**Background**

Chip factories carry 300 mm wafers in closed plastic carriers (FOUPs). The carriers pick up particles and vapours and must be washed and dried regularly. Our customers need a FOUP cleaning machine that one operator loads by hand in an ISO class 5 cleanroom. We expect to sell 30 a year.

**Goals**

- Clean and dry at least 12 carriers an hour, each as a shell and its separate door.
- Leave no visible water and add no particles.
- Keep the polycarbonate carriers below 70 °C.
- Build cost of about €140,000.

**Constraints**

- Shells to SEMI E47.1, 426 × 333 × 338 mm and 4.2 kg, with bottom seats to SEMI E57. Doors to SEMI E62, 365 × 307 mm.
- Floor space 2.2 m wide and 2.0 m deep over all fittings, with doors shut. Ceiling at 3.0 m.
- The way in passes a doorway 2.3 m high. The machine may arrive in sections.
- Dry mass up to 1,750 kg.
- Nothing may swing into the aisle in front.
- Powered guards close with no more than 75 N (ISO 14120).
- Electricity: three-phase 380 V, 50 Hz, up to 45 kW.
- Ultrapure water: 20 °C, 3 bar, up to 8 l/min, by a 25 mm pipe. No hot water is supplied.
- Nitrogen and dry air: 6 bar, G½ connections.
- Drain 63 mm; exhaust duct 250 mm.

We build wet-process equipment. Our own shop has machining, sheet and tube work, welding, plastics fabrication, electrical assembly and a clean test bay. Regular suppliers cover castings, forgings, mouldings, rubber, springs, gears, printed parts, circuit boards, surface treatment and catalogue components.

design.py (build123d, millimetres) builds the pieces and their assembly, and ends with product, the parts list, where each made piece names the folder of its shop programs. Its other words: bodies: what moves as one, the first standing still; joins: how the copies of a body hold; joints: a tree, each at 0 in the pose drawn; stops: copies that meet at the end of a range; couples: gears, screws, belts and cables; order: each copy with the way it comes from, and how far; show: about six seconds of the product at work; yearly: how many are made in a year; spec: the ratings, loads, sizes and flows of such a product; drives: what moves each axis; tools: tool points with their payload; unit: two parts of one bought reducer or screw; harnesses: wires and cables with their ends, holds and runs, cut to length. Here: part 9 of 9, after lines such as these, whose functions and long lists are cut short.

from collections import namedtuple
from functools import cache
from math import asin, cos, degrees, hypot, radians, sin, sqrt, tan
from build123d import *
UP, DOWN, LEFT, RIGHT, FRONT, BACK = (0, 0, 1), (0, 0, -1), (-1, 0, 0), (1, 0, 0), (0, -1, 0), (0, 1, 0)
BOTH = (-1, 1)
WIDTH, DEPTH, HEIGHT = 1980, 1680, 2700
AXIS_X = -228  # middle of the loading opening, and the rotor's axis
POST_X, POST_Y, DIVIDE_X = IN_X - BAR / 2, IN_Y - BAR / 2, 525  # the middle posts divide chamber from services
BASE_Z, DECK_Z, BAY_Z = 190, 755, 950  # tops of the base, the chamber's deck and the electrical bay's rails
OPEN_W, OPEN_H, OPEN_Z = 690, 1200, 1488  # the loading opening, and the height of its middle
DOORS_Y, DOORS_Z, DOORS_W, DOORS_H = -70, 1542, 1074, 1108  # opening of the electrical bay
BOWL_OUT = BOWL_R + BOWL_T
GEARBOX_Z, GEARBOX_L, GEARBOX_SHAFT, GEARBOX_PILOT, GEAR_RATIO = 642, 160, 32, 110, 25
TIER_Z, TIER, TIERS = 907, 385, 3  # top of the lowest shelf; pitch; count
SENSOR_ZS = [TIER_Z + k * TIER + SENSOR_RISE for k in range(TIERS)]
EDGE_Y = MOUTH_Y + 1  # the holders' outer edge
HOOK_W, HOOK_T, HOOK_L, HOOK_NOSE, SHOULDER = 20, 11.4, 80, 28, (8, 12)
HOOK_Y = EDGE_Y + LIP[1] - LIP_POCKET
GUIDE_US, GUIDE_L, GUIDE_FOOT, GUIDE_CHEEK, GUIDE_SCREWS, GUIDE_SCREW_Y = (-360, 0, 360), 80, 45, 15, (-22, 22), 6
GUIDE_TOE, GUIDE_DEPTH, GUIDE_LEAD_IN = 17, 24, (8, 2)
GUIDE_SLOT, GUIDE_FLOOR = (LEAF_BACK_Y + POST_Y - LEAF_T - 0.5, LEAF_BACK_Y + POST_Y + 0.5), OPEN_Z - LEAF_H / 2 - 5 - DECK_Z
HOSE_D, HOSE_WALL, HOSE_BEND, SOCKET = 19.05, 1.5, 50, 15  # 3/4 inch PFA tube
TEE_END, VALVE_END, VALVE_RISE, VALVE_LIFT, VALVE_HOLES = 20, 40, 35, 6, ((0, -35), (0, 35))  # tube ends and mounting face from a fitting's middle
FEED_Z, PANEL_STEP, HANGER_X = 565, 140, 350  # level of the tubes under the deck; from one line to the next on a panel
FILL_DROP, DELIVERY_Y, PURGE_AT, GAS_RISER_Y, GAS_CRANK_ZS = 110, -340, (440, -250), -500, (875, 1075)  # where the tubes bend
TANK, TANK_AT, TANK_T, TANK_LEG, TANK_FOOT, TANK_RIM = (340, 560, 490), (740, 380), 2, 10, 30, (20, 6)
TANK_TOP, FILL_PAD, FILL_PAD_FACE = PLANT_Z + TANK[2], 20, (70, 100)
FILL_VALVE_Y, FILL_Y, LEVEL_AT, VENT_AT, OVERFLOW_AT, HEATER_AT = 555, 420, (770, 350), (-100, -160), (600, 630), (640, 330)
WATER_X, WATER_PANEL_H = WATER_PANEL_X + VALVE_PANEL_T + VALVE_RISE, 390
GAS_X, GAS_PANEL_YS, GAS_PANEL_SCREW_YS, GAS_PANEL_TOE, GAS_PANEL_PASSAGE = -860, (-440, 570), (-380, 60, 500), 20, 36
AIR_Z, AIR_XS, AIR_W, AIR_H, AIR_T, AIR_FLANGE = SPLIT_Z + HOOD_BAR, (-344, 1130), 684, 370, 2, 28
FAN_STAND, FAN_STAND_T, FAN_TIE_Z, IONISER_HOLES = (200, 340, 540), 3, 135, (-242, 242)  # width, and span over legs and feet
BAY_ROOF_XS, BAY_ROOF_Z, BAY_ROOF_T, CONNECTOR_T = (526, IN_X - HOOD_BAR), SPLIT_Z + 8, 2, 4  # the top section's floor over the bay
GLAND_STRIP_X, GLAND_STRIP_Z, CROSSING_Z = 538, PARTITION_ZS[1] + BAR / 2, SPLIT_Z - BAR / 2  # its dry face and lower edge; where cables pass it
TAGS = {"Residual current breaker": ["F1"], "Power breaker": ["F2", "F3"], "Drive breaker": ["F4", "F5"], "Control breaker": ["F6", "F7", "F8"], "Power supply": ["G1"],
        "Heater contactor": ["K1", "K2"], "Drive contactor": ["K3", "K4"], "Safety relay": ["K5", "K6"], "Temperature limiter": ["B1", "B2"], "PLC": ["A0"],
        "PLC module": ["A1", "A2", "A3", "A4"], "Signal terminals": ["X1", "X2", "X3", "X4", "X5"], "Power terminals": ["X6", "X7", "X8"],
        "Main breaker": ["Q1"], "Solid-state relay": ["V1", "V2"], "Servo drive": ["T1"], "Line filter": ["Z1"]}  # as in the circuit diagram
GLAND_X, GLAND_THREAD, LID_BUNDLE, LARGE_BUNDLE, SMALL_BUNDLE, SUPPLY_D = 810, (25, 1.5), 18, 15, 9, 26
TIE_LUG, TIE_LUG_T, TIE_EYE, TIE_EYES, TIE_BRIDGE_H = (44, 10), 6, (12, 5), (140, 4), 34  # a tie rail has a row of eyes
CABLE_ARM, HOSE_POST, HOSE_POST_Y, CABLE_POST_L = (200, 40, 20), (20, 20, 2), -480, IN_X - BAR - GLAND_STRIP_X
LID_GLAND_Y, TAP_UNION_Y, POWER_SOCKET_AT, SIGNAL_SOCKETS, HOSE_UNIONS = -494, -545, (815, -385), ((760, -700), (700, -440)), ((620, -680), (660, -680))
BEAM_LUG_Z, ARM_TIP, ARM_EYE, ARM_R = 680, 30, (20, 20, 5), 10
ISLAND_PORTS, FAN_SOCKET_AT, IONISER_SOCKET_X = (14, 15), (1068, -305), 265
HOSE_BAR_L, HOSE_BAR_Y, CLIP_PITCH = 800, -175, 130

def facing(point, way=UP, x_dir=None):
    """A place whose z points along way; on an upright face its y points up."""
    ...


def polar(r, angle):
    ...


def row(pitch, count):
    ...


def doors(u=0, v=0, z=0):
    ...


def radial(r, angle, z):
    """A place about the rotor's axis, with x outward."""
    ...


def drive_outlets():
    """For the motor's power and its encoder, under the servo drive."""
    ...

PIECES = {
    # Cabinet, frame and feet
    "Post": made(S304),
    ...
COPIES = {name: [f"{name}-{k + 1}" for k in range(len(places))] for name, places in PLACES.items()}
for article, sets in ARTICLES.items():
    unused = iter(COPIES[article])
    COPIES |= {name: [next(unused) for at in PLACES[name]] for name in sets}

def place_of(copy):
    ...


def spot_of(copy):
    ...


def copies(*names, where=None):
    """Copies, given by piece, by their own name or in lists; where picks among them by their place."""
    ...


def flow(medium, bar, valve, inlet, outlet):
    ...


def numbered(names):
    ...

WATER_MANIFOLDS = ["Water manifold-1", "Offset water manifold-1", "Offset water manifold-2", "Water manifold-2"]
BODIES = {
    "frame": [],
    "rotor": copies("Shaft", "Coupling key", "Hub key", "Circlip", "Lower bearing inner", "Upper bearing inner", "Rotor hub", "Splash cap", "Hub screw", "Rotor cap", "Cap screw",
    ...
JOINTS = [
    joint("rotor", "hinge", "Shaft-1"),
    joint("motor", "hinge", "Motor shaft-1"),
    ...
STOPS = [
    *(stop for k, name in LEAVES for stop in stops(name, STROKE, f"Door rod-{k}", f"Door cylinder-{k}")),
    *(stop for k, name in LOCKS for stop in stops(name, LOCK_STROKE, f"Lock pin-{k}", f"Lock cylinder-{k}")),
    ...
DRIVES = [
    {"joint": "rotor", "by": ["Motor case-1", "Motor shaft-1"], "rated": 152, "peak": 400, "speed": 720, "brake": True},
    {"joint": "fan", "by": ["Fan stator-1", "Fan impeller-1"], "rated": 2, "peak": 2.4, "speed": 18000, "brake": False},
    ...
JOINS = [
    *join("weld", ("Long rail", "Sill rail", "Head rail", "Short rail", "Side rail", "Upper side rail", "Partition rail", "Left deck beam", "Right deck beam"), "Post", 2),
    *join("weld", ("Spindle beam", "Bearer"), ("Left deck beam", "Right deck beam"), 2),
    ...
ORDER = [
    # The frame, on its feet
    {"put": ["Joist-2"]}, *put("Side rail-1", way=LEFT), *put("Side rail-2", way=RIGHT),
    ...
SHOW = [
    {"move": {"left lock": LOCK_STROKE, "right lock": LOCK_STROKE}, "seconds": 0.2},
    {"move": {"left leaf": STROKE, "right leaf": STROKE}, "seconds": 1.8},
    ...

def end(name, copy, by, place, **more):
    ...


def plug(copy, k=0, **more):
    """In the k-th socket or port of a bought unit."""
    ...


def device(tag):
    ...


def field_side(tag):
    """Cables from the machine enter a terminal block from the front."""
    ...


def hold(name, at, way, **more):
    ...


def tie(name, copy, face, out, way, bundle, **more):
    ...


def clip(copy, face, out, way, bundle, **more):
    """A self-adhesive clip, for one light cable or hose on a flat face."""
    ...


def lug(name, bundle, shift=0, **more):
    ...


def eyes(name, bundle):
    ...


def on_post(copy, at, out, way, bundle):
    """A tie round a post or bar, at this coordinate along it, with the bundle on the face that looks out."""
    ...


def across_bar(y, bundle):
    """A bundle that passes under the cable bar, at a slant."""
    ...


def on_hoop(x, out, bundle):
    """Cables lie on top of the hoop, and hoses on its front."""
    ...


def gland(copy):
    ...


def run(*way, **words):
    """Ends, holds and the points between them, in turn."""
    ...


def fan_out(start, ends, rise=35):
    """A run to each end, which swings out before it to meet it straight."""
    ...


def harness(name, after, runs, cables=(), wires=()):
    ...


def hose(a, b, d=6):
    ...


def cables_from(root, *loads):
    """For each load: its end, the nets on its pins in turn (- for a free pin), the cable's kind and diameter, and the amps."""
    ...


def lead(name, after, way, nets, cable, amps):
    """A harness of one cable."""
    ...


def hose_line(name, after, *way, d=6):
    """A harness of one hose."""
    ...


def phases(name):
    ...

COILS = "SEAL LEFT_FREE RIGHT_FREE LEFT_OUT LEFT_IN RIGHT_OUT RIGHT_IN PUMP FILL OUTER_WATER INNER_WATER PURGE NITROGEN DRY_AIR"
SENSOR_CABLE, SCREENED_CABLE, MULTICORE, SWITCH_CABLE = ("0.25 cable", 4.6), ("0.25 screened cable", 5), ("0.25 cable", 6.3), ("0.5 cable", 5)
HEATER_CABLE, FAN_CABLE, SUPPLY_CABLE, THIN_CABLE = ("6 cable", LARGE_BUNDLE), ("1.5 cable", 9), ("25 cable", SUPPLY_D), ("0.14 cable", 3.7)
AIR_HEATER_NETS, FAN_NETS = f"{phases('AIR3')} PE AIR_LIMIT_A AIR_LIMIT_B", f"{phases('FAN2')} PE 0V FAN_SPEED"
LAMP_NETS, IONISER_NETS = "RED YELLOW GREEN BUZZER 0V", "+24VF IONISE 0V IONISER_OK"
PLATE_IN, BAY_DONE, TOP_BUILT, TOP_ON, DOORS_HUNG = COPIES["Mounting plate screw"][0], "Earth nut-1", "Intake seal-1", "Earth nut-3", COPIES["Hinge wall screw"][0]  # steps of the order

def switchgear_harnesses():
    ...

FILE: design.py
def power_harnesses():
    x6, x7, x8 = map(field_side, TAGS["Power terminals"])
    power, encoder = (end(name, device("T1"), by, facing(at, DOWN), fitted_in_place=True)
                      for name, by, at in zip(("T1 motor", "T1 encoder"), ("pluggable 5.08 6", "D-sub 15"), drive_outlets()))
    bar, drop = across_bar(190, 18), [on_post("Cable post-2", z, FRONT, DOWN, 15) for z in (570, 450)]
    stand = tie("stand", "Fan stand-1", spot_of("Fan stand-1") + (FAN_STAND[0] / 2, -FAN_STAND[1] / 2, FAN_TIE_Z), RIGHT, UP, 9)
    return [
        lead("Air heater feed", TOP_ON, [x6, (795, -358, 1960), (820, -374, 2015), plug("Power socket")], AIR_HEATER_NETS, HEATER_CABLE, 27),
        lead("Air heater", TOP_BUILT, [plug("Power socket", 1), lug("air box 1", 15), (772, -362, 2496), lug("air box 2", 15), (582, -380, 2565), (498, -430, 2640),
                                       *eyes("roof", 15)[:3], (70, -445, 2658), (15, -436, 2637), lug("roof rail", 15), (-62, -330, 2637), (-45, -245, 2648), (15, -190, 2653), plug("Air heater")],
             AIR_HEATER_NETS, HEATER_CABLE, 27),
        lead("Water heater", BAY_DONE, [x7, (804, 47, 1146), gland("Large gland-3"), (790, 52, 870), (682, 76, 760), lug("tank", 15), plug("Water heater")],
             f"{phases('WATER3')} PE WATER_LIMIT_A WATER_LIMIT_B", HEATER_CABLE, 27),
        lead("Fan", TOP_ON, [x8, (825, -298, 2000), plug("Fan socket")], FAN_NETS, FAN_CABLE, 1.3),
        lead("Fan lead", COPIES["Fan stand screw"][0], [plug("Fan socket", 1), (834, -287, 2307), (818, -238, 2325), (802, -188, 2343), stand,
                                                        (808, -145, 2438), (852, -70, 2452), (838, -14, 2457), plug("Fan stator")], FAN_NETS, FAN_CABLE, 1.3),
        harness("Servo", BAY_DONE, [
            run(power, gland("Small gland-1"), (758, 224, 886), bar), run(encoder, gland("Small gland-2"), (758, 252, 884), bar),
            run(bar, (617, 164, 853), (588, 120, 790), lug("servo crossing", 18), (435, 106, 728), lug("rear beam 1", 15), lug("rear beam 2", 15), (136, 116, 648), *drop),
            run(drop[-1], (55, 40, 350), plug("Motor case")), run(drop[-1], (60, 55, 300), plug("Motor case", 1))],
            cables_from(power, (plug("Motor case"), f"{phases('MOTOR')} PE BRAKE_0V BRAKE", ("1.5 screened cable", SMALL_BUNDLE), 6))
            + cables_from(encoder, (plug("Motor case", 1), "ENC_0V ENC_5V DATA+ DATA- CLOCK+ CLOCK- PTC_A PTC_B", ("0.25 screened twisted pair cable", SMALL_BUNDLE), 0.2))),
    ]


def deck_harness():
    """Along the front spindle beam: the valve island's cable one way, and its air to the water plant the other."""
    x1, coils, sensor = field_side("X1"), plug("Valve island"), plug("Vibration sensor")
    ports, users = [plug("Valve island", k) for k in range(4, 9)], [plug(name) for name in ("Water pump", *copies("Valve body")[:4])]
    ties, under = [*eyes("front beam 1", 21), *eyes("front beam 2", 21), lug("beam end", 21)], lug("under deck", 16)
    bar, to_tank = across_bar(-70, 16), [on_post("Cable bar-1", y, LEFT, BACK, 6) for y in range(-130, 440, TIE_EYES[0])]
    island_side, valve_side = hold("island", (-925, -110, 500), UP), hold("valves", (665, -380, 650), FRONT)
    return harness("Deck", BAY_DONE, [
        run(x1, (800, -81, 1140), gland("Large gland-1"), (792, -68, 893), (728, -52, 872), bar, (614, -91, 855), (580, -103, 790), lug("deck crossing", 16), (442, -105, 726), *ties,
            (-890, -108, 645), island_side, cover="ties"),
        run(ties[2], (15, -65, 705), (-25, -10, 728), sensor), run(island_side, (-915, -60, 440), (-870, 20, 415), (-842, 5, 384), coils),
        *(run(island_side, to.at + (-60, 0, 30), to.at + to.way * 35, to) for to in ports),
        run(ties[0], (430, -112, 645), (470, -175, 632), under, cover="ties"), run(under, (640, -195, 625), (755, -165, 540), users[0]),
        run(under, (615, -198, 675), (645, -188, 850), *to_tank, (652, 462, 864), (712, 470, 842), users[1]), run(under, (630, -215, 640), valve_side),
        *fan_out(valve_side, users[2:4], 50), run(valve_side, (655, -560, 635), (645, -640, 650), (634, -645, 695), users[4])],
        cables_from(x1, (coils, f"{COILS} 0V", ("0.25 cable", 11), 0.1), (sensor, "+24VF VIBRATION", SCREENED_CABLE, 0.02)) + list(map(hose, ports, users, (8, 6, 6, 6, 6))))


def plant_harness():
    x2, out, sill = field_side("X2"), hold("split", spot_of("Large gland-2") - (0, 0, 35), UP), clip("Sill rail-1", (280, -POST_Y, DECK_Z), UP, LEFT, 8)
    level, leak, probe, doser, sender, receiver = map(plug, ("Level sensor", "Leak sensor", "Resistivity probe", "Dosing pump", "Light curtain sender", "Light curtain receiver"))
    drop = [on_post("Cable post-1", z, RIGHT, DOWN, bundle) for z, bundle in ((620, 12), (480, 11), (340, 5))]
    right, left = ([clip("Sill rail-1", (AXIS_X + middle - u, -POST_Y, DECK_Z), UP, LEFT, 5) for u in row(CLIP_PITCH, 2)] for middle in (GUIDE_US[2] / 2, GUIDE_US[0] / 2))
    hops = [[(AXIS_X + u - s * GUIDE_L / 2, -12 - POST_Y, DECK_Z + GUIDE_FOOT + 6) for s in BOTH] for u in GUIDE_US[:0:-1]]
    purge = [tie(f"purge tube at {y}", "Purge tube-1", (PURGE_AT[0], y, FEED_Z - HOSE_D / 2), DOWN, BACK, 5) for y in (40, 40 + CLIP_PITCH)]
    return harness("Plant", TOP_ON, [
        run(x2, (800, -17, 1140), gland("Large gland-2"), out, cover="ties"),
        run(out, (788, -5, 882), (725, 2, 875), across_bar(-15, 12), (607, -42, 835), drop[0], cover="ties"), run(*drop, (595, -88, 278), *eyes("plant", 5)[:3], doser),
        run(drop[0], (588, -45, 575), (555, -22, 548), (470, -12, 545), *purge, probe), run(drop[1], (625, -60, 395), leak), run(drop[1], (620, -45, 425), (700, -35, 375), (752, -25, 352), level),
        run(out, (775, -45, 905), on_post("Cable bar-1", -230, UP, (-1, -1, 0), 9), (585, -285, 855), (535, -325, 782), *eyes("deck", 9)[1:], (505, -740, 770), (410, -772, 764),
            clip("Sill rail-1", (350, 12 - POST_Y, DECK_Z), UP, LEFT, 8), sill),
        run(sill, (215, -810, 790), (175, -814, 812), (150, -810, 830), receiver),
        run(sill, *hops[0], *right, *hops[1], *left, (-530, -812, 795), (-570, -814, 812), (-596, -810, 830), sender)],
        cables_from(x2, (level, "+24VF LOW_SW FULL_SW OVER_SW WATER_PT 0V", MULTICORE, 0.02), (leak, "+24VF - 0V LEAK_SW", SENSOR_CABLE, 0.03),
                    (probe, "+24VF RESISTIVITY 0V", SCREENED_CABLE, 0.1), (doser, "+24VF - 0V DOSE", SENSOR_CABLE, 0.5),
                    (sender, "+24VF - 0V", SENSOR_CABLE, 0.1), (receiver, "+24VF CURTAIN_A 0V CURTAIN_B", SENSOR_CABLE, 0.2)))


def lid_harness():
    """Through the gland strip, along the hoop to the door's drives, and down the post to the load sensors."""
    x3, lamp, probe, ioniser = field_side("X3"), plug("Chamber lamp"), plug("Air probe"), plug("Ioniser socket", fitted_in_place=True)
    rams, bolts, sensors, guards = ([plug(copy) for copy in copies(name)] for name in ("Door cylinder", "Lock cylinder", "Load sensor", "Leaf sensor"))
    dry, wet = hold("dry split", (800, -490, 2060), UP), hold("wet split", (465, LID_GLAND_Y, CROSSING_Z), LEFT)
    *hoop, right, left = (on_hoop(x, UP, bundle) for x, bundle in ((330, 14), (200, 14), (70, 14), (-60, 14), (-200, 11)))
    post = [on_post("Sensor post-1", SENSOR_ZS[0] + 43 + k * TIER // 3, LEFT, DOWN, bundle) for k, bundle in enumerate((5, 5, 5, 9, 9, 9, 12))]
    return harness("Lid", TOP_ON, [
        run(x3, (788, -484, 1980), dry, (768, -497, 2150), on_post("Cable post-3", 660, BACK, LEFT, LID_BUNDLE), gland("Lid gland-1"), wet,
            (418, -500, 2200), (380, -514, 2240), *hoop, right, left, cover="ties"),
        run(dry, (770, -470, 2105), (712, -446, 2125), ioniser), *fan_out(right, [probe, bolts[1]], 50), *fan_out(left, [lamp, *rams, bolts[0]], 50),
        *(run(left, (-250, -535, 2238), to.at + to.way * 50 + (-8, 0, 14), to) for to in guards),
        run(wet, (435, -480, 2165), (452, -415, 2128), (498, -386, 2090), *post[::-1]),
        *(run(hanger, hanger.at + (-6, 14, -105), to.at + to.way * 38 + (0, -4, -35), to) for hanger, to in zip(post[::3], sensors))],
        cables_from(x3, *((to, f"+24VF {side}_OPEN 0V {side}_SHUT", THIN_CABLE, 0.02) for to, side in zip(rams, ("LEFT", "RIGHT"))),
                    *((to, f"+24VF - 0V {side}_LOCKED", THIN_CABLE, 0.02) for to, side in zip(bolts, ("LEFT", "RIGHT"))),
                    (guards[0], "+24VF LEAF_TEST 0V LEAF_LINK", THIN_CABLE, 0.02), (guards[1], "+24VF LEAF_LINK 0V LEAF_SAFE", THIN_CABLE, 0.02),
                    *((to, f"+24VF - 0V TIER_{k}", SENSOR_CABLE, 0.04) for k, to in numbered(sensors)),
                    (lamp, "LIGHT - 0V", SENSOR_CABLE, 0.3), (probe, "AIR_PT - 0V", SCREENED_CABLE, 0.01), (ioniser, IONISER_NETS, SENSOR_CABLE, 0.3)))


def top_harnesses():
    """What stays in the top section when it is lifted off."""
    source, ioniser = plug("Ioniser supply", 1), plug("Ioniser")
    unions, taps = [plug(copy, 1) for copy in copies("Hose union")[:2]], [plug(copy) for copy in copies("Pressure tap")[:2]]
    first, rail = lug("connector plate", 12), eyes("air rail", 12)[:3]
    lying = [clip("Connector plate-1", (x, -530, BAY_ROOF_Z + CONNECTOR_T), UP, BACK, 6) for x in (590, 615)]
    rising = [clip("Air box-1", (125, -AIR_W / 2 - AIR_T, z), FRONT, UP, 6) for z in (2330, 2330 + CLIP_PITCH)]
    return [
        harness("Air unit", TOP_BUILT, [
            *(run(union, union.at + (0, 15, 35), union.at + (-15, 70, 25), held, first) for union, held in zip(unions, lying)),
            run(source, (655, -540, 2246), (602, -475, 2244), first), run(first, (568, -315, 2236), *rail),
            run(rail[-1], (135, -315, 2228), (90, -395, 2240), (75, -400, 2272), taps[0]), run(rail[-1], (150, -320, 2228), (128, -362, 2258), *rising, (112, -385, 2512), (82, -398, 2538), taps[1]),
            run(rail[-1], (120, -305, 2212), (55, -300, 2199), lug("ioniser", 5), (37, -110, 2190), (37, -25, 2195), ioniser)],
            [*map(hose, unions, taps), {"kind": "high-voltage coax", "d": 4.6, "from": source.name, "to": ioniser.name}]),
        lead("Ioniser feed", TOP_BUILT, [plug("Ioniser socket", 1), (710, -460, 2350), (765, -565, 2365), plug("Ioniser supply")], IONISER_NETS, SENSOR_CABLE, 0.3),
        lead("Signal lamp", "@hood front wall", [plug("Lamp socket", 1), (756, -705, 2385), plug("Lamp base")], LAMP_NETS, SENSOR_CABLE, 0.1),
    ]


def control_panel_harness():
    x4, split, screen = field_side("X4"), hold("split", (810, -470, 1640), FRONT), plug("Touch screen")
    switches, gauges = ([plug(copy) for copy in copies(*names)] for names in (("Green button body", "Red button body", "Selector body", "Stop button body"), ("Gauge",)))
    lower, upper = (tie(f"arm {k}", f"Cable arm-{k}", spot_of(f"Cable arm-{k}") - (CABLE_ARM[0] - ARM_TIP / 2, 0, 0), UP, FRONT, bundle) for k, bundle in numbered((17, 10)))
    return harness("Control panel", TOP_ON, [
        run(x4, (800, -350, 1675), split, (810, -570, 1490), lower, cover="ties"), run(split, (805, -560, 1752), upper),
        *(run(arm, arm.at + arm.way * 30, to.at + to.way * 22, to) for arm, ends in ((lower, switches), (upper, [screen, *gauges])) for to in ends)],
        cables_from(x4, *((to, f"+24VF {net}", SWITCH_CABLE, 0.01) for to, net in zip(switches, "START OPEN SHUT INDEX STOP RESET AUTO".split())),
                    (switches[-1], "STOP_A LOOP_A STOP_B LOOP_B", SWITCH_CABLE, 0.05), (screen, "+24VF - 0V", SWITCH_CABLE, 0.8),
                    *((to, f"+24VF {net} 0V", SENSOR_CABLE, 0.05) for to, net in zip(gauges, ("FILTER_DP", "CHAMBER_DP")))))


def side_door_harness():
    """Along the lintel to the guard locks, up to the signal lamp's socket, and down each hinge line to the door's fan."""
    x5, split, lamp = field_side("X5"), hold("split", (880, -450, 2080), UP), plug("Lamp socket")
    front, lintel = on_post("Cable post-3", 880, DOWN, (1, -2, 0), 8), [eyes("lintel 1", 12)[1], eyes("lintel 1", 10)[2], eyes("lintel 1", 5)[3], *eyes("lintel 2", 5)[:3]]
    guards, fans = [plug(copy) for copy in copies("Guard lock")], [plug(copy, after=DOORS_HUNG) for copy in copies("Filter fan")]

    def to_fan(k, s, start):
        near, over, slack, under, rise = (doors(s * u, v, -z).position for u, v, z in ((520, 620, 72), (565, 580, 42), (DOORS_W / 2, 310, 85), (472, 92, 33), (290, 125, 26)))
        return run(start, near, over, lug(f"jamb {k}", 5), slack, lug(f"door {k}", 5, after=DOORS_HUNG), under, lug(f"fan {k}", 5, after=DOORS_HUNG), rise, fans[k - 1])

    return harness("Side doors", TOP_ON, [
        run(x5, (835, -432, 1980), split, cover="ties"), run(split, (866, -468, 2150), front), run(split, (895, -400, 2165), *lintel), to_fan(1, -1, front), to_fan(2, 1, lintel[-1]),
        run(front, (875, -605, 2148), (778, -685, 2122), lamp),
        run(lintel[0], (880, -215, 2160), (848, -150, 2080), guards[0]), run(lintel[1], (880, -75, 2160), (848, -10, 2080), guards[1])],
        cables_from(x5, (guards[0], "+24VF LOOP_A 0V LINK_A GUARD_HOLD LOOP_B LINK_B", MULTICORE, 0.3), (guards[1], "+24VF LINK_A 0V GUARD_A GUARD_HOLD LINK_B GUARD_B", MULTICORE, 0.3),
                    *((to, "+24VF 0V", SENSOR_CABLE, 0.2) for to in fans), (lamp, LAMP_NETS, SENSOR_CABLE, 0.1)))


def hose_harnesses():
    ports = [plug("Valve island", k) for k in range(1, ISLAND_PORTS[1] + 1)]
    gas_users, gas_side = [plug("Regulator-2"), plug("Valve body-6"), plug("Valve body-5")], hold("island", (-925, -20, 345), BACK)
    left = [plug("Door cylinder-1", 2), plug("Door cylinder-2", 1), plug("Lock cylinder-1", 1)]
    right = [plug("Door cylinder-1", 1), plug("Door cylinder-2", 2), plug("Lock cylinder-2", 1)]
    door_side, seal = hold("island", (-915, -370, 345), FRONT), plug("Door seal")
    post = [on_post("Hose post-1", z, RIGHT, UP, 18) for z in range(900, 2100, TIE_EYES[0])]
    hoop = [on_hoop(x, FRONT, 18 if x < -400 else 12) for x in range(-760, -100, 130)]
    gauges, unions = [plug("Gauge-1", 1), plug("Gauge-1", 2)], [plug(copy) for copy in copies("Hose union")]
    gutter = [on_post("Hose bar-1", y, DOWN, BACK, 12) for y in (-560, -445, -330, -215, -70, 70, 210)]
    bowl = clip("Bowl wall-1", radial(BOWL_OUT, 229, seal.at.Z).position, (*polar(1, 229), 0), (*polar(1, 319), 0), 6)
    climb = [clip("Gas panel-1", (GAS_X + VALVE_RISE, y, z), LEFT, way, 6) for y, z, way in ((60, 365, BACK), (105, 455, UP))]
    wet_panel = clip("Water panel-1", (WATER_X - VALVE_RISE, -757, 570), RIGHT, UP, 6)
    return [
        harness("Gas pilots", BAY_DONE, [
            *fan_out(gas_side, ports[:3]), *fan_out(gas_side, gas_users[1:2], 45), run(gas_side, *climb, (-880, 108, 520), (-902, 135, 560), gas_users[2]),
            run(gas_side, *eyes("gas panel", 6)[1:], (-866, 488, 335), gas_users[0])], map(hose, ports, gas_users)),
        harness("Door air", BAY_DONE, [
            *fan_out(door_side, ports[8:]), run(door_side, (-912, -465, 410), lug("left beam", 19), (-912, -480, 770), *post, (-895, -490, 2180), *hoop, cover="ties"),
            run(post[0], (-895, -510, 980), (-820, -528, 988), (-718, -488, 988), bowl, (-603, -610, 988), seal), *fan_out(hoop[2], left, 45), *fan_out(hoop[-1], right, 45)],
            map(hose, ports[8:], [*left, *right, seal])),
        *(hose_line(f"Filter gauge {side}", TOP_ON, gauge, gauge.at + (0, 62, 40), union) for side, gauge, union in zip(("low", "high"), gauges, unions)),
        hose_line("Chamber gauge", TOP_ON, plug("Gauge-2", 1), (805, -670, 1950), (745, -560, 2140), on_post("Cable post-3", 670, FRONT, LEFT, 6), unions[2]),
        hose_line("Chamber tap", BAY_DONE, plug("Hose union-3", 1), on_hoop(350, FRONT, 6), (280, -545, 2255), (225, -510, 2275), (180, -425, 2235), plug("Pressure tap-3")),
        hose_line("Detergent suction", BAY_DONE, plug("Canister"), (830, -680, 625), (775, -745, 560), (748, -755, 350), plug("Dosing pump", 1)),
        hose_line("Detergent feed", BAY_DONE, plug("Dosing pump", 2), (740, -572, 345), (700, -610, 420), (585, -735, 490), wet_panel, plug("Injection valve")),
        hose_line("Gutter drain", BAY_DONE, plug("Hose stub-1"), (62, -735, 644), *gutter, plug("Hose stub-2"), d=12),
    ]


HARNESSES = [*switchgear_harnesses(), *power_harnesses(), deck_harness(), plant_harness(), lid_harness(), *top_harnesses(), control_panel_harness(), side_door_harness(),
             *hose_harnesses()]

# Supply: 3 x 380 V, 50 Hz, 60 A, by 5 x 25 mm2 through the upper port and the isolator in the rear wall to the main breaker Q1 and the residual current breaker F1, whose busbar feeds F2 to F6.
#   Air heater, 27 A: C32 breaker F2, contactor K1 (opened by the limiter B1), solid-state relay V1, X6, 6 mm2 by the connector plate. Water heater, alike: F3, K2 (B2), V2, X7.
#   Rotor servo, 6 A: C10 breaker F4, contactor K3, filter Z1, drive T1; screened 1.5 mm2 with the 24 V brake pair, and an encoder cable.
#   Fan, 1.3 A: C10 breaker F5, contactor K4, X8, 1.5 mm2 with the 0-10 V pair, by the socket in the air box's floor.
# 24 V, 20 A from G1 behind F6: the C4 breaker F7 feeds the PLC, the relays and the board, and F8 the sensors, the screen and the door fans on X1 to X5.
#   PLC outputs: contactors and heater relays (A0); the valve island for leaves, locks, door seal, pump and six valves (A2); dosing pump, ioniser and lamps (A4).
#   PLC inputs: buttons and selector (A0); reed, leak and level switches (A1); gauges, load sensors, Pt100, vibration and resistivity (A3). Screen and drive are on Ethernet.
#   Safety: the emergency stop and the guard locks open K5, which drops all contactors and K6; the light curtain opens K6, which drops the servo's torque and the valves.
#   The two leaf sensors lie in series on K6: unless both leaves are shut it allows only indexing speed and no spray, and it frees the lock pins only at standstill. All terminals in the bay are finger-safe.
# Dry air, 6 bar: from the lower regulator to the valve island, and from there by an 8 x 6 hose to the pump (6 bar) and a 6 x 4 to each cylinder port (1.6 bar to shut a leaf), each valve and the door seal (1.5 bar).
#   The 36 jets take 430 l/min of dry air or nitrogen.
# Water: the pump gives the 48 nozzles 12 l/min at 3 bar, and the weep holes 1. The tank takes in 6 l/min, which 18 kW warm from 20 to 60 C,
#   and holds 38 l between full and low: 5.5 minutes of spray at 60 C. It fills again in 6.5 minutes, while the load dries.
# The bay loses 350 W: the front door's fan blows in and the rear door's out.
product = {
    "name": "FOUP cleaning machine",
    "yearly": 30,
    "pieces": {name: spec if "bought" in spec else {"folder": name.lower().replace(" ", "_"), **spec} for name, spec in PIECES.items()},
    "bodies": BODIES,
    "joins": JOINS,
    "joints": JOINTS,
    "stops": STOPS,
    "couples": [{"follows": "motor", "drive": "rotor", "ratio": GEAR_RATIO, "between": ["Gearbox input-1", "Gearbox output-1"], "unit": True}],
    "drives": DRIVES,
    "tools": [{"on": "Bottom ring-1", "at": [AXIS_X, 0, OPEN_Z], "payload_kg": 36}],
    "harnesses": HARNESSES,
    "order": ORDER,
    "show": SHOW,
    "spec": {
        "grams": 1550000,
        "size": [None, None, HEIGHT], "volts": 380, "watts": 39300, "rpm": 120, "bar": 6, "wafer": 300, "range_c": [20, 60],
        "hot": {"Water heater-1": 70,  # at its boss: the sheaths have cold ends and lie in water at 60 C
                "Air heater-1": 200},  # at its fins, in the air stream; flange and terminal box stay under 80 C
        "meets": ["ultrapure water", "surfactant", "N2"],
        "wetted": copies("Bowl wall", "Bowl floor", "Chamber lid", "Baffle", "Door frame", "Door seal", "Leaf back", "Pane", "Base plate", "Spindle housing", "Splash cap",
                         "Rotor wheel", "Bottom ring", "Shell shelf", "Door shelf", WATER_MANIFOLDS, "Gas manifold", "Inner manifold", "Water block", "Water riser", "Tank trough"),
        "flows": [flow("water", 3, "fill valve", place_of("Link tube-9") * Pos(0, 0, 5), Pos(TANK_AT[0], FILL_Y, TANK_TOP)),
                  flow("water", 4, "outer water valve", Pos(0, -5) * place_of("Filtered tube-1"), place_of(WATER_MANIFOLDS[-1]) * Pos(0, 0, 100)),
                  flow("nitrogen", 6, "nitrogen valve", place_of("Inlet tube-1") * Pos(0, 0, 5), place_of("Gas manifold-4") * Pos(0, 0, 100))],
        # A shell of 4.2 kg, 400 from the axis, pulls with 265 N at 120 rpm; its hook and its lip block share that.
        "loads": [{"on": "Hook-2", "newtons": 140, "way": FRONT, "at": (place_of("Hook-2") * Pos(0, HOOK_NOSE / 2 - HOOK_L, EDGE_Y - HOOK_Y)).position},
                  {"on": "Lip block-1", "newtons": 140, "way": FRONT}, {"joint": "rotor", "newton_metres": 400},
                  {"on": "Leaf guide-3", "newtons": 900, "way": FRONT, "at": (place_of("Leaf guide-3") * Pos(0, GUIDE_SLOT[0], GUIDE_FLOOR + GUIDE_DEPTH / 2)).position},  # from the inflated seal
                  *({"in": copy, "bar": 6} for copy in (WATER_MANIFOLDS[0], "Gas manifold-1", "Water block-1", "Gas riser-1"))],
        "mates": [["Shell shelf-2", "load port", spot_of("Shell shelf-2"), UP], ["Gas inlet-1", "G1/2"], ["Gas inlet-2", "G1/2"]],
    },
}
